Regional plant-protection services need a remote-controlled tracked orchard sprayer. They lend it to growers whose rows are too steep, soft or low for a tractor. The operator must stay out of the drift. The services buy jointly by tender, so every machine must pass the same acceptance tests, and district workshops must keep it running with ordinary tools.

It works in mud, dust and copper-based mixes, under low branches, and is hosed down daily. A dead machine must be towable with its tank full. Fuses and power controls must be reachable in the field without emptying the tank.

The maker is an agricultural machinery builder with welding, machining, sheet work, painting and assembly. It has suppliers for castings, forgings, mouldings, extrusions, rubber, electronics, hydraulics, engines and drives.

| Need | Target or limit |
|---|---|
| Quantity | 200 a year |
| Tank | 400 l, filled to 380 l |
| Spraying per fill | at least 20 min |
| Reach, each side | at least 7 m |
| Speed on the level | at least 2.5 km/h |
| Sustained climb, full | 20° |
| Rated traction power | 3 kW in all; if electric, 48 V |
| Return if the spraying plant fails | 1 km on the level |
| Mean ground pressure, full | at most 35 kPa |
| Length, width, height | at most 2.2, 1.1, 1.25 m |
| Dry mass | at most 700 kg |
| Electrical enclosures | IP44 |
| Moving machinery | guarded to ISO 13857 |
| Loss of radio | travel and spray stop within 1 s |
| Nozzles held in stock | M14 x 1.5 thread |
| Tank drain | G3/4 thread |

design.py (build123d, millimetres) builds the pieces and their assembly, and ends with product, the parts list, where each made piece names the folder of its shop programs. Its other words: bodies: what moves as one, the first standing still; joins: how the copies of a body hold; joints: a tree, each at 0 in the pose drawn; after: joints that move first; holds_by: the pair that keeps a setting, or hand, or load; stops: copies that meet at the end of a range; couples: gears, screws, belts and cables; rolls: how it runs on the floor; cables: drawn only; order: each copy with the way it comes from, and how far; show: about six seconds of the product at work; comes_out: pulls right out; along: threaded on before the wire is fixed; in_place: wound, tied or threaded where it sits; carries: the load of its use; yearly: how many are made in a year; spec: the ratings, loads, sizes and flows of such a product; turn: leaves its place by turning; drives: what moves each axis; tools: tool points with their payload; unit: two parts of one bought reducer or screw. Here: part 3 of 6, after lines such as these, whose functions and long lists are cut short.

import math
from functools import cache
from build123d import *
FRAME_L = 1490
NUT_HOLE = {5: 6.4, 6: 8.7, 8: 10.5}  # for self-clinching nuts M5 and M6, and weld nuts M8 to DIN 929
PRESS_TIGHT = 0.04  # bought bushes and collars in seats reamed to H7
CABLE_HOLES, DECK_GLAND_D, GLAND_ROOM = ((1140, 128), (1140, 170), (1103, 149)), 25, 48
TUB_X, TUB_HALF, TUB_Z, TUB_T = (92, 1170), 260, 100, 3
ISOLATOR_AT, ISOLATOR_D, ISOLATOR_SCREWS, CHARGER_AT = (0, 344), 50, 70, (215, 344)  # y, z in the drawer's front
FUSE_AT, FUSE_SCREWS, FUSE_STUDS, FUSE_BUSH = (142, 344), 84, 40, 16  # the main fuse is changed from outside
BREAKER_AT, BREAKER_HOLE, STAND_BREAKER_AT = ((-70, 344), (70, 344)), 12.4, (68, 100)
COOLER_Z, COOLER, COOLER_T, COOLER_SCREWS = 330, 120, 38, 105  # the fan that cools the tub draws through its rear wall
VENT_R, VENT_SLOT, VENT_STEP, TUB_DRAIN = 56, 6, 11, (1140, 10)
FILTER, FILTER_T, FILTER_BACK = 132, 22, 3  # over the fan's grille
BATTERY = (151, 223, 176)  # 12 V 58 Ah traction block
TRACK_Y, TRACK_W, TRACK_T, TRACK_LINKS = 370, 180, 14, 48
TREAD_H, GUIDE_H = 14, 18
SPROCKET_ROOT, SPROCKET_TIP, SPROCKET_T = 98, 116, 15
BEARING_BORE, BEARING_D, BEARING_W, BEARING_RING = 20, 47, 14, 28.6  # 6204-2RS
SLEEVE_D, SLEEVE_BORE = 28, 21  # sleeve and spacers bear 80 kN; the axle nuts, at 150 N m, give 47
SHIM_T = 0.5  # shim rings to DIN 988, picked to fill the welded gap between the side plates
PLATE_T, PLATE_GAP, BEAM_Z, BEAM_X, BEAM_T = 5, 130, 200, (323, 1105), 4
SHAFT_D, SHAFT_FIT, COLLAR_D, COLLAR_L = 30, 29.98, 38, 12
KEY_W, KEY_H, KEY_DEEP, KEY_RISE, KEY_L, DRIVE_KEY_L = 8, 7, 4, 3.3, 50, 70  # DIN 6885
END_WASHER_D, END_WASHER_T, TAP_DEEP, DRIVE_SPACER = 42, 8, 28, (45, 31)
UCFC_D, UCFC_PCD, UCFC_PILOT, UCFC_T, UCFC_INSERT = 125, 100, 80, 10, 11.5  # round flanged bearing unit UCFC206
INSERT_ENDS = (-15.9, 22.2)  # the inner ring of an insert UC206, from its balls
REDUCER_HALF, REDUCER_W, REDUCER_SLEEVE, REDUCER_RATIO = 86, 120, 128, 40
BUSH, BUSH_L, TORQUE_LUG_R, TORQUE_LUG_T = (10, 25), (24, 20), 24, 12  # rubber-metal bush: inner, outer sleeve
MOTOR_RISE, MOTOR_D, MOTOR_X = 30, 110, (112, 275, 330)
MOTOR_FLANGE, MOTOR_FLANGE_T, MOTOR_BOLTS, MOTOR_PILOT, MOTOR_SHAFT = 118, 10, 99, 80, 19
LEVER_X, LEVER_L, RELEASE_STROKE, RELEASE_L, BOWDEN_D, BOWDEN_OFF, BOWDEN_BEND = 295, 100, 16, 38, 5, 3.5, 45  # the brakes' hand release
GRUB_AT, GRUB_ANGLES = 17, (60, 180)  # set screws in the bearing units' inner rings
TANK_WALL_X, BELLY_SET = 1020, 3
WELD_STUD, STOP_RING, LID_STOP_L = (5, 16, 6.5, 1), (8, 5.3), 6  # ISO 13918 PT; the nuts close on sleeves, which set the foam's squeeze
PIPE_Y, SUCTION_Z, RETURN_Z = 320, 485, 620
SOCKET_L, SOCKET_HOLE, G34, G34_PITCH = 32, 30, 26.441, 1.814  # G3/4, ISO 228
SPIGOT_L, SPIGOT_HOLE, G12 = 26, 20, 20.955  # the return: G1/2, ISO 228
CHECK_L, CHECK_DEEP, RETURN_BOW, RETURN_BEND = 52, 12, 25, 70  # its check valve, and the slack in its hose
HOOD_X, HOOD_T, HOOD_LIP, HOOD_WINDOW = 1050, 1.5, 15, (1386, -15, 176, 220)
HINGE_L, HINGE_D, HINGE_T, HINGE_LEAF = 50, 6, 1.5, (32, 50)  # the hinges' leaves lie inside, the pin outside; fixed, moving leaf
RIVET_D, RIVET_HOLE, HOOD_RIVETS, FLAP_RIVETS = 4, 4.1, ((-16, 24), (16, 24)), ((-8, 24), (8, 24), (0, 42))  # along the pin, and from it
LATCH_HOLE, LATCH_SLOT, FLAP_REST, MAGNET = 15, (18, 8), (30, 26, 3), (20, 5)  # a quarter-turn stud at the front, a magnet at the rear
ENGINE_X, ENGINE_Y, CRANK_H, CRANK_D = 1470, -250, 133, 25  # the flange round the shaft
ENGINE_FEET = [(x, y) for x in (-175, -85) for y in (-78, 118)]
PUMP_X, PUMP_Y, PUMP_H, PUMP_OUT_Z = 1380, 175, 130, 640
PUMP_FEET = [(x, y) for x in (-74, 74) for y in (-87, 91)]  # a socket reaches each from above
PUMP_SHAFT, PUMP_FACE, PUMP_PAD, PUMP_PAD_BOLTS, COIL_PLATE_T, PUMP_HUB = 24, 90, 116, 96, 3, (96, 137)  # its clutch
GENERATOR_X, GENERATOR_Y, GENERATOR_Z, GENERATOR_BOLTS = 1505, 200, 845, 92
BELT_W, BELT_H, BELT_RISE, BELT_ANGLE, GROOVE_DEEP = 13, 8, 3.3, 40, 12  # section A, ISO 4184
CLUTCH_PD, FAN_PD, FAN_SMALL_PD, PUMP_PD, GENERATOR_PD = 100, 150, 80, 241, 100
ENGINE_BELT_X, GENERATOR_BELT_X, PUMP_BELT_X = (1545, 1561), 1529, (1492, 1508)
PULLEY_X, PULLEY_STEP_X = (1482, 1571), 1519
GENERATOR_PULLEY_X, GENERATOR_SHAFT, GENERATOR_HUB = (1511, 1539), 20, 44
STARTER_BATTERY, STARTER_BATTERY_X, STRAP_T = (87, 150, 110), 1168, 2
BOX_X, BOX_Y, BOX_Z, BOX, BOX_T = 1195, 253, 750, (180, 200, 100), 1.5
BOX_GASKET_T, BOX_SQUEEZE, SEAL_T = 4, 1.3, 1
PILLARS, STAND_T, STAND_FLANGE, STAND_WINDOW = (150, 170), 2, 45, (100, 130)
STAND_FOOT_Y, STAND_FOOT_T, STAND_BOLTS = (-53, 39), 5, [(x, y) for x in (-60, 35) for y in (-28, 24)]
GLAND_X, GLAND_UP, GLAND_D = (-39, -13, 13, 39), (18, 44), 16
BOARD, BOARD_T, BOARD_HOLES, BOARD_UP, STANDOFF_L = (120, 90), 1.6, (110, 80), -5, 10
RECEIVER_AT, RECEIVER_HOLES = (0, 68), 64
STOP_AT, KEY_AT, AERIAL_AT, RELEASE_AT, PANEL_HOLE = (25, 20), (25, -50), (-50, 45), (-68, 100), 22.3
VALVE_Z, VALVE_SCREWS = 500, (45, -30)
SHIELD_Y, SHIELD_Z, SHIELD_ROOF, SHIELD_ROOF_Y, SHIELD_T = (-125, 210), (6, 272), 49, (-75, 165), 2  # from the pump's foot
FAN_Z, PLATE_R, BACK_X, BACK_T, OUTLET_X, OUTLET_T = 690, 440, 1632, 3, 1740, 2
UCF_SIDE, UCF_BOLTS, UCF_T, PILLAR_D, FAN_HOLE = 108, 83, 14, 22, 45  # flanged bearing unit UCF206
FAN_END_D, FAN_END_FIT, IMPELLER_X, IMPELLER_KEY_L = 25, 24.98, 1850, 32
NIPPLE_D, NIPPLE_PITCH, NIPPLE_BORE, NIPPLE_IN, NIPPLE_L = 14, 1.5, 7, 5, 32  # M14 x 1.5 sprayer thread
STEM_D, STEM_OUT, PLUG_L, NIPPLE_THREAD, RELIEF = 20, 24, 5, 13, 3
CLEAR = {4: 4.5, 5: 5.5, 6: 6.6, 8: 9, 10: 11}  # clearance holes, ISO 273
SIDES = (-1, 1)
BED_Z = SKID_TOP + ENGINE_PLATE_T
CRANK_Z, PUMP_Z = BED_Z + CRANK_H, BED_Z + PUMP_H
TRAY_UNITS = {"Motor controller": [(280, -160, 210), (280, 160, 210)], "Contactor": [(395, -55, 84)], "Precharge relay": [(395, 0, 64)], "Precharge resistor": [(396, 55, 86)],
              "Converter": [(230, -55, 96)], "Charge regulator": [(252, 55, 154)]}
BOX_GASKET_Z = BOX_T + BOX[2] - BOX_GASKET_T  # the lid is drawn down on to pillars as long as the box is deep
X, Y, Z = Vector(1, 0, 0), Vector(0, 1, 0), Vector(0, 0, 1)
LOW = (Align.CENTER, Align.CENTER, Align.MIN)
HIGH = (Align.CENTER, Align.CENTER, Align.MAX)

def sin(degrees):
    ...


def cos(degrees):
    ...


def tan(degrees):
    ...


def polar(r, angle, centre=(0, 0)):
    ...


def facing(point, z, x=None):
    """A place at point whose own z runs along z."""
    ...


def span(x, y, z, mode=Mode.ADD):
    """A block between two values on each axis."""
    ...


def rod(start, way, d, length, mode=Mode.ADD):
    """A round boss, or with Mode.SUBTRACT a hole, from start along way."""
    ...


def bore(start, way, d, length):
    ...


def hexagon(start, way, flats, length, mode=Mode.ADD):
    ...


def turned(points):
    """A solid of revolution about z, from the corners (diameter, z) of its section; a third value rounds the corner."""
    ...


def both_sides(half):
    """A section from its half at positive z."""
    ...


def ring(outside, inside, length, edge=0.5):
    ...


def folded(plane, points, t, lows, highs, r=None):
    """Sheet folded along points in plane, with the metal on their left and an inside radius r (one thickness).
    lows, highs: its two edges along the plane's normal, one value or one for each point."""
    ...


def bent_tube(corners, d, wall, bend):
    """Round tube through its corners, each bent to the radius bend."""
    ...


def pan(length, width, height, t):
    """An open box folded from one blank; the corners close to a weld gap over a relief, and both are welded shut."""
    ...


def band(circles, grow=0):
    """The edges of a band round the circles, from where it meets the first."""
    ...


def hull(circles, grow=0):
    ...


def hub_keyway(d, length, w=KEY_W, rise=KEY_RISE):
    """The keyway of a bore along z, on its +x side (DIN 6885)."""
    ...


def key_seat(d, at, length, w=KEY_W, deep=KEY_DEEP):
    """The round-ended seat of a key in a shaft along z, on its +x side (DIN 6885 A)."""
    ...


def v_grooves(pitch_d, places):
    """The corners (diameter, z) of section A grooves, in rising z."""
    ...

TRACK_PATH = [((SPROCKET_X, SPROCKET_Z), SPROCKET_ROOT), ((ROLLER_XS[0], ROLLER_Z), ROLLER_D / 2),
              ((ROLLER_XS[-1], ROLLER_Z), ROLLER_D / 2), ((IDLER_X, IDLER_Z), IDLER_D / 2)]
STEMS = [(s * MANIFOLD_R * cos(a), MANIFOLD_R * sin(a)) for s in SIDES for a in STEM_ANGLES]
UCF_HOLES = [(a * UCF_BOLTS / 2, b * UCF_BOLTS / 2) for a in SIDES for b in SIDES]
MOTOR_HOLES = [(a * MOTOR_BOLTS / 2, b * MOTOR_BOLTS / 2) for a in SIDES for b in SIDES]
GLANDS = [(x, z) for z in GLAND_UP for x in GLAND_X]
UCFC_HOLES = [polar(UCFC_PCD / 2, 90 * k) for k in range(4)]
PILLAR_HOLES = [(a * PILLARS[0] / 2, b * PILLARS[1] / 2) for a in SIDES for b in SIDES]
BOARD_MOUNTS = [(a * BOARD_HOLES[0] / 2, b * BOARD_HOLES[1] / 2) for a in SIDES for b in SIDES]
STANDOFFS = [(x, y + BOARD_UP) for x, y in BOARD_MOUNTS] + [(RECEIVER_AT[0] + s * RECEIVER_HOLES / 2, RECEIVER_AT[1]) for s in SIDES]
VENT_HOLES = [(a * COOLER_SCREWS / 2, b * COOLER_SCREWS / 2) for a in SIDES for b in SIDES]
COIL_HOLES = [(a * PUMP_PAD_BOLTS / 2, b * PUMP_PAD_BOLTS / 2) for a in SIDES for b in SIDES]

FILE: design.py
# ---------------------------------------------------------------- Control box

@cache
def make_box_stand():
    """A channel, stiff against a blow on the stop button."""
    top, half = BOX_Z + BOX[1] / 2 - BED_Z, BOX[0] / 2
    with BuildPart() as stand:
        add(folded(Plane.XY, [(half, -STAND_FLANGE), (half, 0), (-half, 0), (-half, -STAND_FLANGE)], STAND_T, STAND_FOOT_T, top))
        with BuildSketch(Plane.XZ):
            with Locations((0, STAND_BREAKER_AT[1])):
                RectangleRounded(*STAND_WINDOW, 12)  # the cables pass through
            with Locations(*[(x, BOX_Z - BED_Z + z) for x, z in PILLAR_HOLES]):
                Circle(NUT_HOLE[6] / 2)
            with Locations(STAND_BREAKER_AT):
                Circle(BREAKER_HOLE / 2)
            with Locations(RELEASE_AT):
                Circle(PANEL_HOLE / 2)
        extrude(amount=STAND_T, mode=Mode.SUBTRACT)
    return stand.part


@cache
def make_stand_foot():
    with BuildPart() as foot:
        with BuildSketch():
            with Locations((0, sum(STAND_FOOT_Y) / 2)):
                RectangleRounded(BOX[0] + 8, STAND_FOOT_Y[1] - STAND_FOOT_Y[0], 4)
            with Locations(*STAND_BOLTS):
                Circle(CLEAR[6] / 2, mode=Mode.SUBTRACT)
        extrude(amount=STAND_FOOT_T)
    return foot.part


@cache
def make_control_box():
    with BuildPart() as box:
        add(pan(*BOX[:2], BOX_GASKET_Z + BOX_SQUEEZE, BOX_T))
        for d, places in ((CLEAR[6], PILLAR_HOLES), (4.2, STANDOFFS)):
            for x, y in places:
                bore((x, y, 0), Z, d, BOX_T)
        for x, z in GLANDS:
            bore((x, -BOX[1] / 2, z), Y, GLAND_D + 0.4, BOX_T)
    return box.part


@cache
def make_box_gasket():
    with BuildPart() as gasket:
        with BuildSketch():
            RectangleRounded(BOX[0] + 1, BOX[1] + 1, 1)
            RectangleRounded(BOX[0] - 16, BOX[1] - 16, 2, mode=Mode.SUBTRACT)
        extrude(amount=BOX_GASKET_T)
    return gasket.part


@cache
def make_box_lid():
    with BuildPart() as lid:
        add(pan(BOX[0] + 4 * BOX_T + 1, BOX[1] + 4 * BOX_T + 1, 16, BOX_T))
        for d, places in ((CLEAR[6], PILLAR_HOLES), (PANEL_HOLE, [STOP_AT, KEY_AT]), (12.4, [AERIAL_AT])):
            for x, y in places:
                bore((x, y, 0), Z, d, BOX_T)
    return lid.part


@cache
def make_control_board():
    with BuildPart() as board:
        with BuildSketch():
            Rectangle(*BOARD)
            with Locations(*BOARD_MOUNTS):
                Circle(3.2 / 2, mode=Mode.SUBTRACT)
        extrude(amount=BOARD_T)
    return board.part


# ---------------------------------------------------------------- Standard parts

HEX = {4: (7, 2.8, 3.2, 5), 5: (8, 3.5, 4.7, 6.2), 6: (10, 4, 5.2, 7), 8: (13, 5.3, 6.8, 9.2), 10: (16, 6.4, 8.4, 11.4), 12: (18, 7.5, 6, 6),
       14: (21, 8.8, 7, 7), 16: (24, 10, 14.8, 16)}  # across flats, head, nut (M12 and M14 thin), lock nut
FLANGED = {6: (10, 6.6, 14.2, 1.1, 4.8), 8: (13, 8.1, 18, 1.2, 9.5), 10: (15, 9.2, 22.3, 1.5, 14.6)}  # DIN 6921: across flats, head, flange, its edge, grams
CLINCH = {5: (8.7, 2), 6: (11, 4)}  # a self-clinching nut's body
WASHER = {5: (5.3, 10, 1), 8: (8.4, 16, 1.6), 10: (10.5, 20, 2), 16: (17, 30, 3)}
CAP = {4: (7, 3), 5: (8.5, 4), 8: (13, 6), 10: (16, 8)}  # head, key


def chamfered_hexagon(flats, height):
    corner, edge = flats / cos(30), 0.062 * flats
    with BuildPart() as head:
        hexagon((0, 0, 0), Z, flats, height)
        add(turned([(0, 0), (flats, 0), (corner + 0.1, edge), (corner + 0.1, height - edge), (flats, height), (0, height)]), mode=Mode.INTERSECT)
    return head.part


def shank(d, length):
    return turned([(0, 0), (0, -length), (d - 1.2, -length), (d, 0.6 - length), (d, 0)])


@cache
def make_bolt(d, length):
    with BuildPart() as bolt:
        add(chamfered_hexagon(*HEX[d][:2]))
        add(shank(d, length))
    return bolt.part


@cache
def make_flange_bolt(d, length):
    flats, high, flange, edge, _ = FLANGED[d]
    with BuildPart() as bolt:
        add(chamfered_hexagon(flats, high))
        add(turned([(0, 0), (flange, 0), (flange, edge), (flats - 1, 2.2 * edge), (0, 2.2 * edge)]))
        add(shank(d, length))
    return bolt.part


@cache
def make_mount_bolt():
    """Its short square neck lies in the slot, so the belts are set with one spanner from above (ISO 8678)."""
    with BuildPart() as bolt:
        add(turned([(0, 0), (24, 0), (24, 1), (15, 5, 14), (0, 5)]))
        Box(10.4, 10.4, 4, align=HIGH)
        add(shank(10, 40))
    return bolt.part


@cache
def make_cap_screw(d, length):
    with BuildPart() as screw:
        Cylinder(CAP[d][0] / 2, d, align=LOW)
        chamfer(screw.edges().group_by(Axis.Z)[-1], 0.08 * d)
        hexagon((0, 0, d), -Z, CAP[d][1], 0.55 * d, Mode.SUBTRACT)
        add(shank(d, length))
    return screw.part


@cache
def make_pan_screw(d, length, head, high, point=0.36):
    with BuildPart() as screw:
        add(turned([(0, high), (0, -length), (max(d - 2 * point, 1), -length), (d, point - length), (d, 0), (head, 0), (head, 0.45 * high), (0.6 * head, high)]))
        with Locations((0, 0, high)):
            Box(0.5 * head, 0.2 * d, high, mode=Mode.SUBTRACT)
            Box(0.2 * d, 0.5 * head, high, mode=Mode.SUBTRACT)
    return screw.part


@cache
def make_set_screw(d, length):
    with BuildPart() as screw:
        add(shank(d, length))
        hexagon((0, 0, 0), -Z, d / 2, 0.39 * length, Mode.SUBTRACT)
    return screw.part


@cache
def make_nut(d, locking=False):
    flats, _, high, top = HEX[d]
    with BuildPart() as nut:
        add(chamfered_hexagon(flats, high))
        if locking:
            add(turned([(0, high), (0.94 * flats, high), (0.8 * flats, top), (0, top)]))
        bore((0, 0, 0), Z, d, top)
    return nut.part


@cache
def make_washer(d):
    inside, outside, thick = WASHER[d]
    return ring(outside, inside, thick, edge=0)


@cache
def make_outer_ring():
    return ring(BEARING_D, BEARING_RING + 0.2, BEARING_W, edge=0.3)


@cache
def make_inner_ring():
    return ring(BEARING_RING, BEARING_BORE, BEARING_W, edge=0)


@cache
def make_key(length, w=KEY_W, h=KEY_H):
    with BuildPart() as key:
        with BuildSketch(Plane(origin=(0, 0, 0), x_dir=Z, z_dir=X)):
            SlotOverall(length, w)
        extrude(amount=h)
    return key.part


@cache
def make_clinch_nut(d):
    body, high = CLINCH[d]
    return turned([(d, -0.9), (NUT_HOLE[d], -0.9), (NUT_HOLE[d], 0), (body, 0), (body, high), (d, high)])


@cache
def make_weld_nut():
    with BuildPart() as nut:
        hexagon((0, 0, 0), Z, 14, 6.5)
        rod((0, 0, 0), -Z, NUT_HOLE[8] - 0.1, 0.9)
        bore((0, 0, -1), Z, 8, 8)
    return nut.part


@cache
def make_weld_stud(d, length, flange, high):
    return turned([(0, 0), (flange, 0), (flange, high), (d, high), (d, length - 0.5), (d - 1, length), (0, length)])


@cache
def make_stop_ring(length):
    return ring(*STOP_RING, length, edge=0)


@cache
def make_rivet():
    grip, head, high = HOOD_T + HINGE_T, 1.75 * RIVET_D, 0.6 * RIVET_D
    r = (head ** 2 / 4 + high ** 2) / (2 * high)
    with BuildPart() as rivet:
        with BuildSketch(Plane.XZ):
            with BuildLine():
                RadiusArc((0, high), (head / 2, 0), r)
                Polyline((head / 2, 0), (RIVET_D / 2, 0), (RIVET_D / 2, -grip), (head / 2, -grip))
                RadiusArc((head / 2, -grip), (0, -grip - high), r)
                Line((0, -grip - high), (0, high))
            make_face()
        revolve(axis=Axis.Z)
    return rivet.part


@cache
def make_magnet():
    with BuildPart() as magnet:
        Cylinder(MAGNET[0] / 2, MAGNET[1], align=LOW)
        chamfer(magnet.edges().filter_by(GeomType.CIRCLE), 0.2)
    return magnet.part


@cache
def make_wheel_shim():
    return ring(SLEEVE_D, BEARING_BORE, SHIM_T, edge=0)


@cache
def make_lid_seal():
    return ring(11, 6.7, SEAL_T, edge=0)


@cache
def make_tub_drain():
    """A grommet whose lips let water out, and nothing in."""
    hole = TUB_DRAIN[1]
    return turned([(5, TUB_T + 1), (5, -8), (0, -13), (0, -15), (8, -10), (8, -2), (hole + 6, -2), (hole + 6, 0), (hole, 0), (hole, TUB_T), (hole + 3, TUB_T), (hole + 1, TUB_T + 1)])


@cache
def make_panel_nut(d, flats, high):
    with BuildPart() as nut:
        hexagon((0, 0, 0), Z, flats, high)
        bore((0, 0, 0), Z, d, high)
    return nut.part


@cache
def make_gland():
    with BuildPart() as gland:
        add(turned([(0, -8), (GLAND_D, -8), (GLAND_D, 0), (18, 0), (18, 18), (13, 22), (0, 22)]))
        hexagon((0, 0, 0), Z, 20, 4)
        hexagon((0, 0, 8), Z, 20, 8)
        bore((0, 0, -8), Z, 9.5, 30)
    return gland.part


@cache
def make_deck_gland():
    with BuildPart() as gland:
        add(turned([(0, -10), (DECK_GLAND_D, -10), (DECK_GLAND_D, 0), (28, 0), (28, 26), (22, 32), (0, 32)]))
        hexagon((0, 0, 0), Z, 30, 5)
        hexagon((0, 0, 13), Z, 30, 11)
        bore((0, 0, -10), Z, 18, 42)
    return gland.part


@cache
def make_standoff():
    return ring(4.2, 3, STANDOFF_L, edge=0)


@cache
def make_lid_pillar():
    with BuildPart() as pillar:
        hexagon((0, 0, 0), Z, 10, BOX[2])
        add(shank(6, 8))
        bore((0, 0, BOX[2]), -Z, 6, 16)
    return pillar.part


# ---------------------------------------------------------------- Bought units: track and drive

def track_links():
    """Point on the cord line, and the outward angle there, of each link."""
    path = [(centre, r + TRACK_T / 2) for centre, r in TRACK_PATH]
    edges = band(path)
    pitch, places = sum(e.length for e in edges) / TRACK_LINKS, []
    for k in range(TRACK_LINKS):
        run = k * pitch
        for edge in edges:
            if run <= edge.length:
                break
            run -= edge.length
        way = edge % (run / edge.length)
        places.append(Location(edge @ (run / edge.length), (0, 0, math.degrees(math.atan2(way.Y, way.X)) + 180)))
    return places


@cache
def make_track():
    half, skin = TRACK_W / 2, TRACK_T / 2
    with BuildPart() as link:  # x along the track, y outward, z across
        for s in SIDES:
            with BuildSketch(Plane.XZ.offset(-3)):  # hooked tread bars, staggered left and right
                bar = [(-22, half - 1), (-8, half - 1), (-2, 52), (8, 44), (20, 44), (20, 14), (2, 14), (-16, 42)]
                Polygon(*[(x + 4 * s, s * z) for x, z in bar], align=None)
            extrude(amount=skin + TREAD_H - 3, dir=Y)
    with BuildPart() as guides:
        with BuildSketch(Plane.XY.offset(11), Plane.XY.offset(-27)):
            Polygon((-16, 3 - skin), (-6, -skin - GUIDE_H), (6, -skin - GUIDE_H), (16, 3 - skin), align=None)
        extrude(amount=16, dir=Z)
    with BuildPart() as track:
        with BuildSketch():
            add(hull(TRACK_PATH, TRACK_T))
            add(hull(TRACK_PATH), mode=Mode.SUBTRACT)
        extrude(amount=half, both=True)
        with Locations(*track_links()):
            add(link.part)
            add(guides.part)
            Box(32, 2 * TRACK_T + 2 * TREAD_H, SPROCKET_T + 5, mode=Mode.SUBTRACT)  # the sprocket's teeth enter between the steel cores
        span((0, FRAME_L), (-20, 0), (-TRACK_W, TRACK_W), Mode.SUBTRACT)  # the tread flattens on the ground
    return track.part


def bearing_housing(flange, holes, thick, hub, high, pilot=0):
    with BuildPart() as housing:
        extrude(flange, amount=thick)
        add(turned([(0, thick), (hub, thick), (hub - 6, high), (0, high)]))
        if pilot:
            rod((0, 0, 0), -Z, pilot, PLATE_T)
        rod((*polar(hub / 2 - 8, 45 if pilot else 90), (thick + high) / 2 + 1), Vector(*polar(1, 45 if pilot else 90)), 7, 16)  # grease nipple
        bore((0, 0, -PLATE_T), Z, 56, high + PLATE_T)
        bore((0, 0, high - 21), Z, 62, 19)
        for x, y in holes:
            bore((x, y, 0), Z, 11.5, thick)
    return housing.part


@cache
def make_round_housing():
    with BuildSketch() as flange:
        Circle(UCFC_D / 2)
    return bearing_housing(flange.sketch, UCFC_HOLES, UCFC_T, 78, 23, UCFC_PILOT)


@cache
def make_square_housing():
    with BuildSketch() as flange:
        RectangleRounded(UCF_SIDE, UCF_SIDE, (UCF_SIDE - UCF_BOLTS) / 2)
    return bearing_housing(flange.sketch, UCF_HOLES, UCF_T, 80, 30)


@cache
def make_insert_outer():
    return turned([(39.9, -8.3), (52, -8.3), (52, -9.5), (62, -9.5), (62, 9.5), (52, 9.5), (52, 8.3), (39.9, 8.3)])


@cache
def make_insert_inner():
    back, front = INSERT_ENDS
    with BuildPart() as inner:
        add(turned([(SHAFT_D, back), (39.7, back), (39.7, front - 0.6), (38.5, front), (SHAFT_D, front)]))
        for a in GRUB_ANGLES:
            bore((0, 0, GRUB_AT), Vector(*polar(1, a)), 6, SHAFT_D)  # M6
    return inner.part


def motor_flange(thick, hole):
    with BuildPart() as flange:
        with BuildSketch(Plane.YZ.offset(MOTOR_X[0])):
            RectangleRounded(MOTOR_FLANGE, MOTOR_FLANGE, 9)
            with Locations(*MOTOR_HOLES):
                Circle(hole / 2, mode=Mode.SUBTRACT)
        extrude(amount=thick)
    return flange.part


@cache
def make_reducer_case():
    half = REDUCER_W / 2
    with BuildPart() as case:
        with BuildSketch(Plane.XZ):
            add(hull([((0, 0), REDUCER_HALF), *[((REDUCER_HALF - 30, s * (REDUCER_HALF - 30)), 30) for s in SIDES]]))
        extrude(amount=half, both=True)
        with BuildSketch(*[Plane.XZ.offset(y) for y in range(-36, 37, 18)]):  # cooling ribs
            Circle(REDUCER_HALF + 1)
            Circle(REDUCER_HALF - 6, mode=Mode.SUBTRACT)
            Rectangle(2 * REDUCER_HALF, 4 * REDUCER_HALF, align=(Align.MIN, Align.CENTER), mode=Mode.SUBTRACT)
        extrude(amount=5, both=True, mode=Mode.SUBTRACT)
        rod((REDUCER_HALF - 24, 0, MOTOR_RISE), X, MOTOR_D - 6, MOTOR_X[0] - REDUCER_HALF + 24)
        with Locations((0, 0, MOTOR_RISE)):
            add(motor_flange(-16, 8))  # M8
        bore((MOTOR_X[0], 0, MOTOR_RISE), -X, MOTOR_PILOT + 0.05, 4)
        hexagon((20, 0, REDUCER_HALF), Z, 8, 10)  # breather
        bore((0, -36, 0), Y, 144, 72)  # oil bath
        bore((0, -half, 0), Y, 45.1, REDUCER_W)
        bore((38, 0, MOTOR_RISE), X, 30, MOTOR_X[0])
        bore((89.95, 0, MOTOR_RISE), X, 44.1, 10.1)
        for s in SIDES:
            bore((0, s * half, 0), Y * -s, 68, 1.5)  # the lip seals lie a little deep
            for x, z in UCFC_HOLES:
                bore((x, s * half, z), Y * -s, 10, 21)  # M10
    return case.part


@cache
def make_reducer_output():
    half = REDUCER_SLEEVE / 2
    with BuildPart() as sleeve:
        rod((0, -half, 0), Y, 45, REDUCER_SLEEVE)
        rod((0, 14, 0), Y, 136, 14)  # crown wheel
        rod((0, -35.9, 0), Y, 60, 8)  # the collars that its two bearings stand against
        rod((0, 28, 0), Y, 60, 7.9)
        bore((0, -half, 0), Y, SHAFT_D, REDUCER_SLEEVE)
        span((0, SHAFT_D / 2 + KEY_RISE), (-half, half), (-KEY_W / 2, KEY_W / 2), Mode.SUBTRACT)
    return sleeve.part


@cache
def make_reducer_input():
    with BuildPart() as sleeve:
        rod((42, 0, 0), X, 26, 26)  # pinion
        rod((68, 0, 0), X, 29.9, MOTOR_X[0] - 73)
        rod((90, 0, 0), X, 44, 10)  # the collar that its bearings stand against
        bore((72, 0, 0), X, MOTOR_SHAFT, MOTOR_X[0])
        span((72, MOTOR_X[0]), (-3, 3), (0, MOTOR_SHAFT / 2 + 2.8), Mode.SUBTRACT)
    return sleeve.part


@cache
def make_motor_stator():
    start, end = MOTOR_X[:2]
    with BuildPart() as stator:
        rod((start, 0, 0), X, MOTOR_D, end - start)
        add(motor_flange(MOTOR_FLANGE_T, CLEAR[8]))
        rod((start, 0, 0), -X, MOTOR_PILOT, 3)
        with BuildSketch(Plane.YZ.offset(start + 14)):
            with PolarLocations(MOTOR_D / 2, 20):
                Rectangle(12, 9)
        extrude(amount=end - start - 28, mode=Mode.SUBTRACT)
        span((end - 60, end - 8), (-22, 22), (46, 72))  # junction box: three phases, Hall sensors, brake
        bore((start - 3, 0, 0), X, MOTOR_SHAFT + 0.1, end - start + 3)
        bore((start + 18, 0, 0), X, 61, end - start - 36)
    return stator.part


@cache
def make_motor_rotor():
    with BuildPart() as rotor:
        rod((74, 0, 0), X, MOTOR_SHAFT, MOTOR_X[1] - 40)
        span((77, 104), (-3, 3), (0, MOTOR_SHAFT / 2 + 2.5))  # its key
        rod((MOTOR_X[0] + 18.2, 0, 0), X, 60, MOTOR_X[1] - MOTOR_X[0] - 36.4)  # magnets
        rod((MOTOR_X[1] + 8, 0, 0), X, 80, 6)  # brake disc
    return rotor.part


@cache
def make_motor_brake():
    start, end = MOTOR_X[1:]
    with BuildPart() as brake:
        rod((start, 0, 0), X, MOTOR_D - 6, end - start)
        fillet(brake.edges().group_by(Axis.X)[-1], 8)
        rod((LEVER_X, -MOTOR_D / 2 - 3, 0), Y, 6, MOTOR_D + 6)  # the lever's pins
        span((end, end + 4), (-9, 9), (24, LEVER_L + 9))  # the stop of its cable's sheath
        bore((end, 0, LEVER_L), X, BOWDEN_D + 0.4, 4)
        bore((start, 0, 0), X, 84, 14.3)
        bore((start, 0, 0), X, 24, 40)
    return brake.part


@cache
def make_brake_lever():
    """A fork that lifts the armature against its springs; 60 N at the tip."""
    r = MOTOR_D / 2
    with BuildPart() as lever:
        with BuildSketch(Plane.YZ.offset(LEVER_X)):
            Circle(r + 2)
            Rectangle(8, LEVER_L + 6, align=(Align.CENTER, Align.MIN))
            Circle(r - 2.8, mode=Mode.SUBTRACT)
            with Locations((0, -8)):
                Rectangle(3 * r, r, align=(Align.CENTER, Align.MAX), mode=Mode.SUBTRACT)
            with Locations((0, 2)):
                Circle(r - 3.2, mode=Mode.SUBTRACT)  # room to tilt
        extrude(amount=6, both=True)
        bore((LEVER_X, -MOTOR_D, 0), Y, 6.1, 2 * MOTOR_D)
    return lever.part


@cache
def make_torque_bush():
    """Its rubber is drawn as one with the two sleeves"""
    (inside, outside), (long, short) = BUSH, BUSH_L
    return turned(both_sides([(inside + 0.2, long / 2), (inside + 6, long / 2), (inside + 6, short / 2 - 1), (outside - 3, short / 2 - 1), (outside - 3, short / 2),
                              (outside - 1, short / 2), (outside + PRESS_TIGHT, short / 2 - 1)]))


@cache
def make_release_body():
    with BuildPart() as body:
        add(turned([(0, -RELEASE_L), (18, -RELEASE_L), (18, -13), (22, -13), (22, 0), (29.5, 0), (29.5, 6), (16, 10), (10.2, 10), (10.2, -6),
                    (14.2, -6), (14.2, -10 - RELEASE_STROKE), (0, -10 - RELEASE_STROKE)]))
        for s in SIDES:
            bore((s * BOWDEN_OFF, 0, -RELEASE_L), Z, BOWDEN_D + 0.4, RELEASE_L - 10 - RELEASE_STROKE)
    return body.part


@cache
def make_release_handle():
    with BuildPart() as handle:
        add(turned([(0, -10 - RELEASE_STROKE), (14, -10 - RELEASE_STROKE), (14, -6 - RELEASE_STROKE), (10, -6 - RELEASE_STROKE), (10, 40), (0, 40)]))
        rod((-35, 0, 40), X, 16, 70)
        fillet(handle.edges().filter_by(lambda edge: abs(edge.center().X) > 34), 4)
    return handle.part


# ---------------------------------------------------------------- Bought units: electrics

def battery(size, posts):
    with BuildPart() as block:
        Box(*size, align=LOW)
        fillet(block.edges().filter_by(Axis.Z), 5)
        for x, y in posts:
            rod((x, y, size[2]), Z, 16, 4)
            hexagon((x, y, size[2] + 4), Z, 10, 6)
    return block.part


BATTERY_POSTS = [(0, s * (BATTERY[1] / 2 - 28)) for s in SIDES]
STARTER_POSTS = [(0, s * (STARTER_BATTERY[1] / 2 - 18)) for s in SIDES]
# Studs (x, y) on each tray unit, and its body: length, width, height
STUDS = {"Motor controller": [(70, y) for y in (-36, -18, 0, 18, 36)], "Contactor": [(0, 15), (0, -15)], "Precharge relay": [(-12, 0), (10, 8)],
         "Precharge resistor": [(22, 0), (-22, 0)], "Converter": [(-20, 20), (-20, -20), (20, 20), (20, -20)], "Charge regulator": [(-45, -20), (0, 20)]}
# Keyed sockets (x, y, width) on top: signals and Hall sensors with brake; the coils; the generator's three phases
SOCKETS = {"Motor controller": [(-74, -20, 26), (-74, 20, 26)], "Contactor": [(19, 15, 12)], "Precharge relay": [(10, -8, 10)], "Charge regulator": [(48, 0, 30)]}
STUD_H, SOCKET_H = 6, 10
UNIT_SIZE = {"Motor controller": (186, 108, 52), "Contactor": (58, 56, 52), "Precharge relay": (42, 32, 28), "Precharge resistor": (66, 48, 26),
             "Converter": (72, 72, 32), "Charge regulator": (130, 80, 44)}


@cache
def make_battery():
    return battery(BATTERY, BATTERY_POSTS)


@cache
def make_starter_battery():
    return battery(STARTER_BATTERY, STARTER_POSTS)


@cache
def make_tray_unit(name, finned=False):
    (length, width, height), apart = UNIT_SIZE[name], TRAY_UNITS[name][0][2]
    with BuildPart() as unit:
        Box(length, width, height, align=LOW)
        fillet(unit.edges().filter_by(Axis.Z), 4)
        Box(apart + 16, 0.6 * width, 3, align=LOW)
        for s in SIDES:
            bore((s * apart / 2, 0, 0), Z, CLEAR[5], 3)
            for z in range(8, height - 4, 7) if finned else ():
                span((8 - length / 2, length / 2 - 8), (s * (width / 2 - 8), s * width), (z, z + 4), Mode.SUBTRACT)
        for x, y in STUDS[name]:
            hexagon((x, y, height), Z, 10, STUD_H)
        for x, y, wide in SOCKETS.get(name, []):
            span((x - 7, x + 7), (y - wide / 2, y + wide / 2), (height, height + SOCKET_H))
    return unit.part


@cache
def make_isolator():
    with BuildPart() as switch:
        add(turned([(0, -42), (ISOLATOR_D, -42), (ISOLATOR_D, 0), (30, 0), (30, 16), (0, 16)]))
        with BuildSketch():
            RectangleRounded(ISOLATOR_SCREWS + 16, ISOLATOR_D + 10, 8)
            with GridLocations(ISOLATOR_SCREWS, 0, 2, 1):
                Circle(CLEAR[5] / 2, mode=Mode.SUBTRACT)
        extrude(amount=3)
        bore((0, 0, 6), Z, 18.2, 10)
        bore((0, 0, 6), Z, 22.2, 3.2)
        for s in SIDES:
            hexagon((s * 13, 0, -42), -Z, 13, 10)
    return switch.part


@cache
def make_isolator_key():
    with BuildPart() as key:
        rod((0, 0, 6), Z, 18, 14)
        rod((0, 0, 6), Z, 22, 3)  # the collar that keeps it in
        span((-26, 26), (-4, 4), (20, 38))
        fillet(key.edges().filter_by(Axis.Y).group_by(Axis.Z)[-1], 7)
    return key.part


@cache
def make_main_fuse():
    """z = 0 is the front of the wall; the fuse lies under the cap, and its two studs pass through in bushes."""
    with BuildPart() as holder:
        with BuildSketch():
            RectangleRounded(FUSE_SCREWS + 16, 44, 8)
            with GridLocations(FUSE_SCREWS, 0, 2, 1):
                Circle(CLEAR[5] / 2, mode=Mode.SUBTRACT)
        extrude(amount=3)
        Box(FUSE_STUDS + 28, 40, 32, align=LOW)
        fillet(holder.edges().group_by(Axis.Z)[-1], 4)
        for s in SIDES:
            rod((s * FUSE_STUDS / 2, 0, 0), -Z, FUSE_BUSH, 8)
            hexagon((s * FUSE_STUDS / 2, 0, -8), -Z, 13, 8)
    return holder.part


@cache
def make_breaker():
    """z = 0 is the back of the panel; the button stands in a rubber boot."""
    with BuildPart() as breaker:
        Box(18, 32, 32, align=HIGH)
        add(turned([(0, 0), (12, 0), (12, 11), (8, 11), (8, 17, 3), (0, 17)]))
        for s in SIDES:
            hexagon((0, s * 10, -32), -Z, 8, 6)
    return breaker.part


@cache
def make_cooler_frame():
    """Air leaves past the struts, at z = 0."""
    with BuildPart() as frame:
        with BuildSketch(Plane.XY, Plane.XY.offset(COOLER_T - 5)):
            RectangleRounded(COOLER, COOLER, 6)
            with GridLocations(COOLER_SCREWS, COOLER_SCREWS, 2, 2):
                Circle(4.3 / 2, mode=Mode.SUBTRACT)
        extrude(amount=5)
        rod((0, 0, 0), Z, COOLER - 0.4, COOLER_T)
        bore((0, 0, 0), Z, COOLER - 4.4, COOLER_T)
        rod((0, 0, 0), Z, 54, 4.5)
        for turn in (0, 90):
            Box(COOLER - 2, 4.6, 4.5, rotation=(0, 0, turn), align=LOW)
        rod((0, 0, 0), Z, 12, 20)  # the bearings' post
    return frame.part


@cache
def make_cooler_rotor():
    with BuildPart() as rotor:
        rod((0, 0, 4.7), Z, 54, COOLER_T - 6)
        with PolarLocations(40, 5):
            with Locations((0, 0, 21)):
                Box(30, 1.6, 34, rotation=(50, 0, 0))
        bore((0, 0, 0), Z, 12.1, 20.1)
    return rotor.part


@cache
def make_vent_filter():
    """z = 0 is the wall, y is up. The louvres shed water; the fleece mat behind them is left off"""
    inside = COOLER - 6
    with BuildPart() as vent:
        with BuildSketch():
            RectangleRounded(FILTER, FILTER, 6)
        extrude(amount=FILTER_T)
        bore((0, 0, 0), Z, inside, FILTER_BACK)
        span((-inside / 2, inside / 2), (-inside / 2, inside / 2), (FILTER_BACK, FILTER_T), Mode.SUBTRACT)
        with Locations((0, 0, FILTER_T - 6)):
            with GridLocations(0, 11, 1, 9):
                Box(inside + 4, 15, 1.5, rotation=(-40, 0, 0))
        for x, y in VENT_HOLES:
            bore((x, y, 0), Z, CLEAR[4], FILTER_BACK)
            bore((x, y, FILTER_BACK), Z, 10, FILTER_T)
    return vent.part


@cache
def make_charging_socket():
    return turned([(0, -24), (18, -24), (18, -14), (22, -14), (22, 0), (30, 0), (30, 10), (27, 13), (0, 13)])


@cache
def make_button_body():
    return turned([(0, -13), (22, -13), (22, 0), (29.5, 0), (29.5, 10), (28, 11), (18.4, 11), (18.4, 10), (21, 10), (21, 4), (0, 4)])


@cache
def make_stop_head():
    with BuildPart() as head:
        rod((0, 0, 20), Z, 40, 19)
        fillet(head.edges().group_by(Axis.Z)[-1], 9)
        rod((0, 0, 9), Z, 18.2, 12)
        rod((0, 0, 9), Z, 20.8, 1)
    return head.part


@cache
def make_key_lock():
    with BuildPart() as lock:
        rod((0, 0, 4), Z, 18.2, 14)
        rod((0, 0, 4), Z, 20.8, 5.9)
        span((-1, 1), (-4, 4), (18, 24))
        rod((-1.5, 0, 33), X, 22, 3)
    return lock.part


@cache
def make_contact_block():
    with BuildPart() as block:
        span((-14.5, 14.5), (-14.5, 14.5), (-19, -13))
        for x in (-5, 5):
            span((x - 4.8, x + 4.8), (-19, 19), (-47, -19))
    return block.part


@cache
def make_aerial():
    with BuildPart() as aerial:
        add(turned([(0, -10), (12, -10), (12, 0), (18, 0), (18, 6), (12, 8), (12, 82), (0, 82)]))
        with Locations(facing((0, 0, 75), Y)):
            Cone(5, 3.5, 130, align=LOW)
    return aerial.part


@cache
def make_receiver():
    with BuildPart() as receiver:
        Box(52, 32, 16, align=LOW)
        Box(RECEIVER_HOLES + 10, 12, 1.6, align=LOW)
        for s in SIDES:
            bore((s * RECEIVER_HOLES / 2, 0, 0), Z, 3.4, 2)
        span((-20, 20), (6, 14), (16, 20))  # channel pins
    return receiver.part


# ---------------------------------------------------------------- Bought units: engine, generator, pump

CYLINDER = Plane(origin=(-100, 0, CRANK_H), x_dir=X, z_dir=(0, cos(25), sin(25)))
ENGINE_FOOT_T = 18
FUEL_CAP, EXHAUST = (-220, -72, 410), (-35, 295, 390)  # the cap under the hood's flap, the tailpipe under its window
SILENCER, HEAT_GAP = ((-100, -5), (118, 270), (310, 425)), 6

@cache
def make_engine_block():
    with BuildPart() as engine:
        span((-198, -8), (-88, 88), (62, 222))
        fillet(engine.edges().filter_by(Axis.X), 30)
        span((-198, -30), (-58, 96), (ENGINE_FOOT_T, 80))  # sump
        span((-222, -66), (-95, 135), (0, ENGINE_FOOT_T))  # feet
        for x, y in ENGINE_FEET:
            bore((x, y, 0), Z, CLEAR[10], ENGINE_FOOT_T)
        rod((-8, 0, CRANK_H), X, 140, 8)  # flange
        for x in (-150, -110, -22):  # ribs, and the joint of the side cover
            span((x - 3, x + 3), (-93, -60), (80, 150))
        with Locations(CYLINDER.location):
            Cylinder(52, 200, align=LOW)
            with Locations(*[(0, 0, 110 + 11 * k) for k in range(8)]):
                Box(132, 124, 3)  # cooling fins
            with Locations((0, 0, 215)):
                Box(124, 108, 44)  # head
            with Locations((0, 0, 253)):
                Box(104, 80, 32)  # valve cover
        for x, y in ((-170, -50), (-60, -50), (-170, 50), (-60, 50)):
            span((x - 12, x + 12), (y - 12, y + 12), (205, 285))  # the fuel tank's brackets, and their bolts
            hexagon((x, y - 12, 252), -Y, 13, 7)
        for z in (92, 138):
            hexagon((-19, -80, z), X, 12, 7)  # the side cover's bolts
        hexagon((-130, -58, 34), -Y, 12, 12)  # oil drain plug
        rod((-72, 195, 250), Z, 34, 60)  # exhaust pipe
        rod((-215, 205, 215), Z, 46, 95)  # carburettor
        rod((-215, 205, 235), X, 34, 60)
        rod((-45, -58, 60), Vector(0, -cos(35), sin(35)), 26, 48)  # oil filler
        bore((-40, 0, CRANK_H), X, CRANK_D + 0.1, 40)
    return engine.part


@cache
def make_engine_shroud():
    with BuildPart() as shroud:
        with BuildSketch(Plane.YZ.offset(-198)):
            with Locations((0, CRANK_H)):
                Circle(131)
                Rectangle(175, 150, rotation=25, align=(Align.MIN, Align.CENTER))
        extrude(amount=-102)
        fillet(shroud.faces().sort_by(Axis.X)[0].edges(), 12)
        span((-278, -222), (-138, -100), (96, 136))  # the switch box
        span((-248, -218), (-100, -60), (225, 252))  # the starter's relay
        bore((-228, -135, 192), Y, 26, 24)
        add(make_engine_block(), mode=Mode.SUBTRACT)
    return shroud.part


@cache
def make_engine_recoil():
    with BuildPart() as recoil:
        rod((-300, 0, CRANK_H), -X, 176, 48)
        fillet(recoil.edges().group_by(Axis.X)[0], 14)
        with BuildSketch(Plane.YZ.offset(-348)):
            with Locations((0, CRANK_H)):
                with PolarLocations(52, 14):
                    SlotOverall(36, 9)
        extrude(amount=5, mode=Mode.SUBTRACT)
        span((-334, -316), (-22, 22), (CRANK_H + 84, CRANK_H + 102))  # pull handle
    return recoil.part


@cache
def make_engine_tank():
    with BuildPart() as tank:
        for z, grow in ((285, -12), (336, 0), (410, -8)):
            with BuildSketch(Plane.XY.offset(z)):
                with Locations((-150, -15)):
                    RectangleRounded(272 + 2 * grow, 226 + 2 * grow, 34 + grow)
        loft(ruled=True)
        fillet(tank.edges().group_by(Axis.Z)[-1] + tank.edges().group_by(Axis.Z)[0], 14)
        with BuildSketch(Plane.XY.offset(334)):  # the seam's flange
            with Locations((-150, -15)):
                RectangleRounded(284, 238, 40)
        extrude(amount=4)
        with Locations(FUEL_CAP):  # at the corner furthest from the silencer
            add(turned([(0, 0), (48, 0), (48, 8), (64, 8), (64, 28, 4), (0, 28)]))
    return tank.part


@cache
def make_engine_silencer():
    with BuildPart() as silencer:
        span(*SILENCER)
        fillet(silencer.edges(), 14)
        x, y, z = EXHAUST
        add(bent_tube([(x, y - 35, z), EXHAUST, (x, y, z + 110)], 34, 2, 22))
    return silencer.part


@cache
def make_engine_heat_guard():
    """A sheet cap over the silencer, shut on top and toward the fuel, slotted to the rear."""
    (front, rear), (near, far), (low, top) = [(a - HEAT_GAP - 1, b + HEAT_GAP + 1) for a, b in SILENCER]
    with BuildPart() as guard:
        span((front, rear), (near, far), (low + 27, top))
        fillet(guard.edges() - guard.edges().group_by(Axis.Z)[0], 18)
        offset(amount=-1, openings=guard.faces().sort_by(Axis.Z)[0])
        for y in (near + 45, far - 45):
            rod(((front + rear) / 2, y, top), -Z, 14, HEAT_GAP + 1)
            hexagon(((front + rear) / 2, y, top), Z, 8, 4)
        with BuildSketch(Plane.YZ.offset(rear)):
            with Locations(((near + far) / 2, top - 58)):
                with GridLocations(16, 0, 7, 1):
                    SlotOverall(60, 7, rotation=90)
        extrude(amount=-1, mode=Mode.SUBTRACT)
        bore(EXHAUST, -Y, 42, 30)
    return guard.part


@cache
def make_engine_air_cleaner():
    with BuildPart() as cleaner:
        span((-290, -115), (118, 265), (310, 420))
        fillet(cleaner.edges(), 14)
        rod((-220, 192, 420), Z, 24, 10)
    return cleaner.part


@cache
def make_engine_starter():
    with BuildPart() as starter:
        rod((-122, -108, 190), X, 60, 98)
        fillet(starter.edges().group_by(Axis.X)[-1], 6)
        rod((-198, -102, 188), X, 74, 22)
        rod((-176, -108, 190), X, 46, 54)
        rod((-135, -112, 142), X, 34, 52)  # solenoid
        span((-120, -100), (-118, -102), (150, 170))
        add(make_engine_block(), mode=Mode.SUBTRACT)
    return starter.part


@cache
def make_throttle_servo():
    with BuildPart() as servo:
        span((-304, -300), (-60, -30), (222, 305))
        span((-346, -304), (-66, -24), (275, 305))
        rod((-334, -66, 290), -Y, 14, 6)
        span((-338, -330), (-76, -72), (256, 294))
        rod((-334, -74, 260), X, 3, 30)
        add(make_engine_recoil(), mode=Mode.SUBTRACT)
    return servo.part


CRANK_L, CLUTCH_END = 90, 92


@cache
def make_crankshaft():
    with BuildPart() as shaft:
        add(turned([(0, -40), (CRANK_D, -40), (CRANK_D, 1), (CRANK_D + 8, 1), (CRANK_D + 8, 6), (CRANK_D, 6), (CRANK_D, CRANK_L - 1), (CRANK_D - 2, CRANK_L), (0, CRANK_L)]))
        key_seat(CRANK_D, CRANK_L / 2 + 5, KEY_L)
        bore((0, 0, CRANK_L), -Z, 10, 28)
    return shaft.part


@cache
def make_clutch():
    rim, end = CLUTCH_PD + 2 * BELT_RISE, PULLEY_X[1] - ENGINE_X
    with BuildPart() as clutch:
        add(turned([(CRANK_D, 6), (48, 6), (48, 16), (140, 16), (140, 12), (152, 12), (152, 54), (144, 60), (rim, 60),
                    *v_grooves(CLUTCH_PD, [x - ENGINE_X for x in ENGINE_BELT_X]), (rim, end), (52, end), (52, CLUTCH_END), (CRANK_D, CLUTCH_END)]))
        hub_keyway(CRANK_D, end)
    return clutch.part


def v_belt(first, second, apart):
    """Section A, round a pulley at the origin and one on x."""
    low = BELT_W / 2 - BELT_H * tan(BELT_ANGLE / 2)
    edges = band([((0, 0), first / 2), ((apart, 0), second / 2)])
    start, way = edges[1] @ 0, edges[1] % 0
    with BuildPart() as belt:
        with BuildSketch(Plane(origin=start, x_dir=way.cross(Z), z_dir=way)):
            Polygon((BELT_RISE, -BELT_W / 2), (BELT_RISE, BELT_W / 2), (BELT_RISE - BELT_H, low), (BELT_RISE - BELT_H, -low), align=None)
        sweep(path=Wire(edges[1:] + edges[:1]))
    return belt.part


BELTS = {"Engine belt": (FAN_PD, CLUTCH_PD, ENGINE_Y, CRANK_Z - FAN_Z), "Pump belt": (FAN_SMALL_PD, PUMP_PD, PUMP_Y, PUMP_Z - FAN_Z),
         "Generator belt": (FAN_PD, GENERATOR_PD, GENERATOR_Y, GENERATOR_Z - FAN_Z)}


@cache
def make_belt(name):
    first, second, y, z = BELTS[name]
    return v_belt(first, second, math.hypot(y, z))


GENERATOR_HOLES = [(a * GENERATOR_BOLTS / 2, b * GENERATOR_BOLTS / 2) for a in SIDES for b in SIDES]
GENERATOR_L = 135


@cache
def make_generator_case():
    with BuildPart() as case:
        Cylinder(74, GENERATOR_L, align=HIGH)
        fillet(case.edges().group_by(Axis.Z)[0], 12)
        with BuildSketch(Plane.XY.offset(-24)):
            with PolarLocations(74, 24):
                Rectangle(12, 9)
        extrude(amount=46 - GENERATOR_L, mode=Mode.SUBTRACT)
        span((-20, 20), (-15, 15), (-GENERATOR_L - 14, -GENERATOR_L))  # three-phase socket
        bore((0, 0, 0), -Z, GENERATOR_SHAFT + 0.1, GENERATOR_L - 8)
        bore((0, 0, -22), -Z, 81, 86)
        for x, y in GENERATOR_HOLES:
            bore((x, y, 0), -Z, 8, 16)
    return case.part


@cache
def make_generator_rotor():
    hub, end = (x - GENERATOR_X for x in GENERATOR_PULLEY_X)
    with BuildPart() as rotor:
        add(turned([(0, 10 - GENERATOR_L), (GENERATOR_SHAFT, 10 - GENERATOR_L), (GENERATOR_SHAFT, -107.8), (80, -107.8), (80, -22.2), (GENERATOR_SHAFT, -22.2),
                    (GENERATOR_SHAFT, 1), (28, 1), (28, hub), (GENERATOR_SHAFT, hub), (GENERATOR_SHAFT, end - 1), (0, end - 1)]))
        key_seat(GENERATOR_SHAFT, (hub + end) / 2, 20, 6, 3.5)
        bore((0, 0, end - 1), -Z, 8, 22)
    return rotor.part


HEAD_Y, PUMP_FOOT_T, BARB_L, PORT_DEEP, SUCTION_TAIL = PIPE_Y - PUMP_Y, 14, 28, 10, 22
PUMP_PORTS = [(10, PUMP_OUT_Z - BED_Z + 42, 22), (-54, RETURN_Z - BED_Z + 97, 16), (60, PUMP_OUT_Z - BED_Z + 46, 14)]  # air chamber, regulator, gauge: x, z, thread


def barb(start, way, d, inside):
    """A hose tail from start, with its bore reaching back into the body."""
    rod(start, way, d, BARB_L)
    bore(Vector(start) - way * inside, way, d - 4, BARB_L + inside)


@cache
def make_pump_case():
    with BuildPart() as case:
        span((-80, 80), (-60, 70), (58, 200))
        fillet(case.edges().filter_by(Axis.X), 26)
        span((-72, 72), (-52, 56), (PUMP_FOOT_T, 70))
        span((-88, 88), (-103, 107), (0, PUMP_FOOT_T))
        span((-62, 62), (-42, 48), (200, 208))  # cover
        hexagon((30, 0, 208), Z, 24, 14)  # oil filler
        rod((-80, 0, PUMP_H), -X, 84, PUMP_FACE - 80)  # bearing caps; the square one carries the clutch's coil
        with BuildSketch(Plane(facing((80, 0, PUMP_H), X))):
            RectangleRounded(PUMP_PAD, PUMP_PAD, 10)
        extrude(amount=PUMP_FACE - 80)
        for y, z in COIL_HOLES:
            bore((PUMP_FACE, y, PUMP_H + z), -X, 6, 15)  # M6
        for x in (-44, 0, 44):
            rod((x, 70, PUMP_H), Y, 30, HEAD_Y - 102)  # three 30 mm plungers
        for x, y in PUMP_FEET:
            bore((x, y, 0), Z, CLEAR[10], PUMP_FOOT_T)
        bore((50, 0, PUMP_H), X, PUMP_SHAFT + 0.1, 40)
        bore((56, 0, PUMP_H), X, 44.4, 14.4)
    return case.part


@cache
def make_pump_head():
    suction, back, out = (z - BED_Z for z in (SUCTION_Z, RETURN_Z, PUMP_OUT_Z))
    with BuildPart() as head:
        span((-72, 72), (-32, 32), (PUMP_H - 36, PUMP_H + 36))
        fillet(head.edges().filter_by(Axis.X), 10)
        rod((-72, 0, suction), X, 38, 144)  # suction gallery
        rod((0, 0, suction), Y, 26, SUCTION_TAIL)
        rod((-72, 0, out), X, 36, 150)  # pressure gallery
        for x in (-44, 0, 44):
            rod((x, 0, suction), Z, 28, out - suction)  # valve chambers
            hexagon((x, 32, PUMP_H), Y, 27, 10)
        rod((-54, 0, back - 8), Z, 40, 105)  # regulator
        rod((10, 0, out), Z, 32, 42)  # the air chamber's neck
        rod((60, 0, out), Z, 20, 46)  # the gauge's neck
        for x, top, d in PUMP_PORTS:
            bore((x, 0, top), -Z, d, PORT_DEEP + 3)
        bore((-60, 0, suction), X, 16, 120)
        bore((-20, 0, out), X, 12, 90)
        for x in (0, 44):
            bore((x, 0, suction), Z, 14, out - suction)
        barb((0, SUCTION_TAIL, suction), Y, 20, SUCTION_TAIL)
        barb((-72, 0, back), -X, 16, 16)
        barb((78, 0, out), X, 12, 20)
    return head.part


@cache
def make_air_chamber():
    with BuildPart() as chamber:
        Cylinder(38, 95, align=LOW)
        fillet(chamber.edges().group_by(Axis.Z)[-1], 26)
        rod((0, 0, 0), -Z, PUMP_PORTS[0][2], PORT_DEEP)
    return chamber.part


@cache
def make_regulator_knob():
    with BuildPart() as knob:
        rod((0, 0, -PORT_DEEP), Z, PUMP_PORTS[1][2], PORT_DEEP + 14)
        rod((0, 0, 14), Z, 46, 18)
        with PolarLocations(25, 6):
            Cylinder(7, 80, mode=Mode.SUBTRACT)
    return knob.part


@cache
def make_gauge():
    with BuildPart() as gauge:
        hexagon((0, 0, 0), Z, 17, 12)
        rod((0, 0, 0), -Z, PUMP_PORTS[2][2], PORT_DEEP)
        rod((0, -12, 30), Y, 22, 44)
        rod((0, 32, 30), Y, 56, 24)
        rod((0, 0, 12), Z, 12, 14)
        bore((0, 54, 30), Y, 50, 2)
    return gauge.part


@cache
def make_pump_crank():
    """Its end; the throws and rods inside the case are left off"""
    d, (hub, end) = PUMP_SHAFT, PUMP_HUB
    with BuildPart() as crank:
        add(turned([(0, 52), (d, 52), (d, 56.2), (44, 56.2), (44, 70.2), (d, 70.2), (d, PUMP_FACE + 1), (32, PUMP_FACE + 1), (32, hub), (d, hub),
                    (d, end - 2), (d - 2, end - 1), (0, end - 1)]))
        key_seat(d, sum(PUMP_HUB) / 2, IMPELLER_KEY_L)
        bore((0, 0, end - 1), -Z, 10, TAP_DEEP)  # M10
    return crank.part


COIL_END, COIL_PLUG = 20, (-PUMP_PAD / 2 - 10, 0, -12)


@cache
def make_pump_coil():
    with BuildPart() as coil:
        with BuildSketch():
            RectangleRounded(PUMP_PAD, PUMP_PAD, 10)
            with Locations((COIL_PLUG[0] / 2, 0)):
                SlotCenterToCenter(-COIL_PLUG[0], 20)
            with Locations(*COIL_HOLES):
                Circle(CLEAR[6] / 2, mode=Mode.SUBTRACT)
        extrude(amount=COIL_PLATE_T)
        Cylinder(50, COIL_END, align=LOW)
        rod(COIL_PLUG, Z, 14, -COIL_PLUG[2])
        bore((0, 0, 0), Z, 56, COIL_END)
    return coil.part


@cache
def make_pump_pulley():
    """The clutch's hub, armature and pulley, drawn as one and engaged"""
    (first, last), (hub, end) = (x - PUMP_X for x in PUMP_BELT_X), PUMP_HUB
    rim, web = PUMP_PD + 2 * BELT_RISE, PUMP_FACE + SHIELD_T + COIL_END + 1
    with BuildPart() as pulley:
        add(turned([(PUMP_SHAFT + 1, hub), (52, hub), (52, web), (rim - 36, web), (rim - 36, first - 9), (rim, first - 9), *v_grooves(PUMP_PD, [first, last]), (rim, last + 9),
                    (rim - 36, last + 9), (rim - 36, last - 3), (120, last - 3), (120, end - 4), (52, end - 4), (52, end), (PUMP_SHAFT, end), (PUMP_SHAFT, hub + 0.5)]))
        hub_keyway(PUMP_SHAFT, end)
    return pulley.part


# ---------------------------------------------------------------- Bought units: liquid circuit, lid, guards, the flap's fittings

COCK_L, COCK_DEEP, STRAINER_L, STRAINER_BOWL, STRAINER_LEAN = 62, 14, 128, 82, 65  # bowl and tail point out of the bay's far side
SPOUT_D, SPOUT_L = 25, 18
COCK_X = TANK_WALL_X + SOCKET_L - COCK_DEEP + COCK_L / 2
STRAINER_X = COCK_X + COCK_L / 2


def cock_body(spout):
    """A ball valve along x with its stem up; the outlet is a G3/4 socket like the inlet, or a spout."""
    with BuildPart() as body:
        rod((COCK_DEEP - COCK_L / 2, 0, 0), X, 33, COCK_L - 2 * COCK_DEEP)
        for s in SIDES:
            hexagon((s * COCK_L / 2, 0, 0), X * -s, 32, COCK_DEEP + 1)
        rod((0, 0, 0), Z, 15, 31.7)
        bore((-COCK_L / 2, 0, 0), X, G34, COCK_DEEP)
        if spout:
            rod((COCK_L / 2, 0, 0), X, SPOUT_D, spout)
        else:
            bore((COCK_L / 2, 0, 0), -X, G34, COCK_DEEP)
        bore((-COCK_L / 2, 0, 0), X, 20, COCK_L + spout)
        Sphere(14.15, mode=Mode.SUBTRACT)
        bore((0, 0, 0), Z, 8.2, 40)
    return body.part


@cache
def make_cock_body():
    return cock_body(0)


@cache
def make_drain_body():
    return cock_body(SPOUT_L)


@cache
def make_drain_handle():
    with BuildPart() as handle:
        Sphere(14)
        rod((0, 0, 0), Z, 8, 33)
        bore((-20, 0, 0), X, 20, 40)
        with BuildSketch(Plane.XY.offset(32)):
            SlotOverall(52, 12)
        extrude(amount=6)
    return handle.part


@cache
def make_cock_handle():
    with BuildPart() as handle:
        Sphere(14)
        rod((0, 0, 0), Z, 8, 40)
        bore((-20, 0, 0), X, 20, 40)
        add(folded(Plane.XZ, [(-8, 32), (12, 32), (26, 44), (80, 44)], 3, -8, 8))
    return handle.part


@cache
def make_strainer():
    tail = Vector(0, cos(STRAINER_LEAN), sin(STRAINER_LEAN))
    with BuildPart() as strainer:
        rod((-COCK_DEEP, 0, 0), X, G34, COCK_DEEP)
        hexagon((0, 0, 0), X, 32, 12)
        rod((12, 0, 0), X, 38, STRAINER_L + 6)
        rod((STRAINER_BOWL, 0, 0), Z, 50, 40)
        rod((STRAINER_BOWL, 0, 40), Z, 56, 62)  # the bowl, with a 50 mesh screen
        fillet(strainer.edges().group_by(Axis.Z)[-1], 10)
        rod(X * STRAINER_L, tail, 26, SUCTION_TAIL)
        bore((STRAINER_BOWL, 0, 0), Z, 30, 94)
        bore((-COCK_DEEP, 0, 0), X, 19, COCK_DEEP + STRAINER_L + 10)
        barb(X * STRAINER_L + tail * SUCTION_TAIL, tail, 20, SUCTION_TAIL)
    return strainer.part


@cache
def make_cap(d, flats, deep):
    with BuildPart() as cap:
        hexagon((0, 0, 0), Z, flats, deep + 4)
        bore((0, 0, 0), Z, d, deep)
    return cap.part


HOSE_X, FEED_X, VALVE_HALF, COIL_Y, STEM_DEEP = 1600, 1560, 70, 40, 12


@cache
def make_valve_block():
    """Two solenoid valves and a pressure switch on one body; x = 0 is its back."""
    middle, front = HOSE_X - BACK_X, FEED_X - BACK_X
    with BuildPart() as block:
        span((-4, 0), (-58, 58), (VALVE_SCREWS[1] - 10, 20))
        span((middle - 20, 0), (-VALVE_HALF, VALVE_HALF), (-18, 20))
        span((front - 14, middle), (-14, 14), (-14, 14))
        bore((middle, -VALVE_HALF, 0), Y, 10, 2 * VALVE_HALF)
        bore((front, 0, 0), X, 10, middle - front)
        barb((front, 14, 0), Y, 12, 14)
        for s in SIDES:
            barb((middle, s * VALVE_HALF, 0), Y * s, 12, 5)
            bore((0, s * VALVE_SCREWS[0], VALVE_SCREWS[1]), -X, CLEAR[6], 4)
            rod((middle, s * COIL_Y, 20), Z, 34, 42)  # coil
            hexagon((middle, s * COIL_Y, 62), Z, 13, 6)
        span((middle - 30, middle), (-COIL_Y - 12, COIL_Y + 12), (30, 54))  # one plug for both coils and the switch
        rod((front, 0, 14), Z, 22, 30)  # pressure switch
    return block.part


ELBOW_Z = BACK_X - STEM_OUT + STEM_DEEP - HOSE_X


@cache
def make_elbow():
    with BuildPart() as elbow:
        hexagon((0, 0, 0), Z, 19, STEM_DEEP)
        rod((0, 0, STEM_DEEP), Z, 18, ELBOW_Z - STEM_DEEP + 9)
        rod((0, 0, ELBOW_Z), X, 15, 14)
        bore((0, 0, 0), Z, NIPPLE_D, STEM_DEEP)
        bore((0, 0, 0), Z, 8, ELBOW_Z + 4)
        barb((14, 0, ELBOW_Z), X, 12, 14)
    return elbow.part


def hose(corners, inside, outside, bend):
    """A hose through its corners, with a crimped sleeve at each end."""
    with BuildPart() as part:
        add(bent_tube(corners, outside, (outside - inside) / 2, bend))
        for end, before in (corners[:2], corners[:-3:-1]):
            way = (Vector(before) - Vector(end)).normalized()
            with Locations(facing(Vector(end) + way * 2, way)):
                add(ring(outside + 3, outside - 1, 24, edge=0))
    return part.part


CHECK_X = TANK_WALL_X + SPIGOT_L - CHECK_DEEP
SUCTION_XS, RETURN_START, PUMP_TAILS = (STRAINER_X + STRAINER_L, PUMP_X), CHECK_X + CHECK_L, PUMP_X - 72
FEED_STEM = (STEMS[0][0], FAN_Z + STEMS[0][1])


@cache
def make_suction_hose():
    """A loop, pushed on to both tails from the side; it rolls as the pump slides in its slots."""
    bend, start = (SUCTION_XS[1] - SUCTION_XS[0]) / 2 - 1, PIPE_Y + SUCTION_TAIL + 2
    apex = start + BARB_L + bend
    return bent_tube([(x, y, SUCTION_Z) for x, y in zip(sorted(SUCTION_XS * 2), (start, apex, apex, start))], 27, 3.5, bend)


@cache
def make_check_valve():
    """It lets liquid into the tank only; its sprung poppet is left off"""
    with BuildPart() as valve:
        hexagon((0, 0, 0), Z, 27, CHECK_DEEP + 3)
        rod((0, 0, 0), Z, 26, CHECK_L)
        bore((0, 0, 0), Z, G12, CHECK_DEEP)
        barb((0, 0, CHECK_L), Z, 16, CHECK_L)
    return valve.part


@cache
def make_return_hose():
    """It hangs in a bow, so the pump slides and shakes without pulling at it."""
    start, end, lead_in = RETURN_START + 2, PUMP_TAILS - 2, BARB_L + 14
    corners = ((start, 0), (start + lead_in, 0), ((start + end) / 2, RETURN_BOW), (end - lead_in, 0), (end, 0))
    return bent_tube([(x, PIPE_Y, RETURN_Z - sag) for x, sag in corners], 22, 3, RETURN_BEND)


@cache
def make_worm_clip(d):
    worm = Vector(d / 2 + 4.4, -8, 4.5)
    with BuildPart() as clip:
        add(ring(d + 1.4, d, 9, edge=0))
        rod(worm, Y, 8, 16)  # the sheet housing; of the worm only its head is drawn
        bore(worm, Y, 6.4, 15.5)
        hexagon(worm + Y * 16, Y, 7, 3.5)
    return clip.part


@cache
def make_hose_clip(d):
    with BuildPart() as clip:
        add(ring(d + 1.6, d, 12, edge=0))
        for s in SIDES:  # the ears that pliers open it by
            span((d / 2 - 0.1, d / 2 + 9), (s * 4, s * 4.8), (2, 10))
    return clip.part


@cache
def make_pressure_hose():
    return hose([(PUMP_X + 80, PIPE_Y, PUMP_OUT_Z), (FEED_X, PIPE_Y, PUMP_OUT_Z), (FEED_X, PIPE_Y, VALVE_Z), (FEED_X, 16, VALVE_Z)], 12, 19, 60)
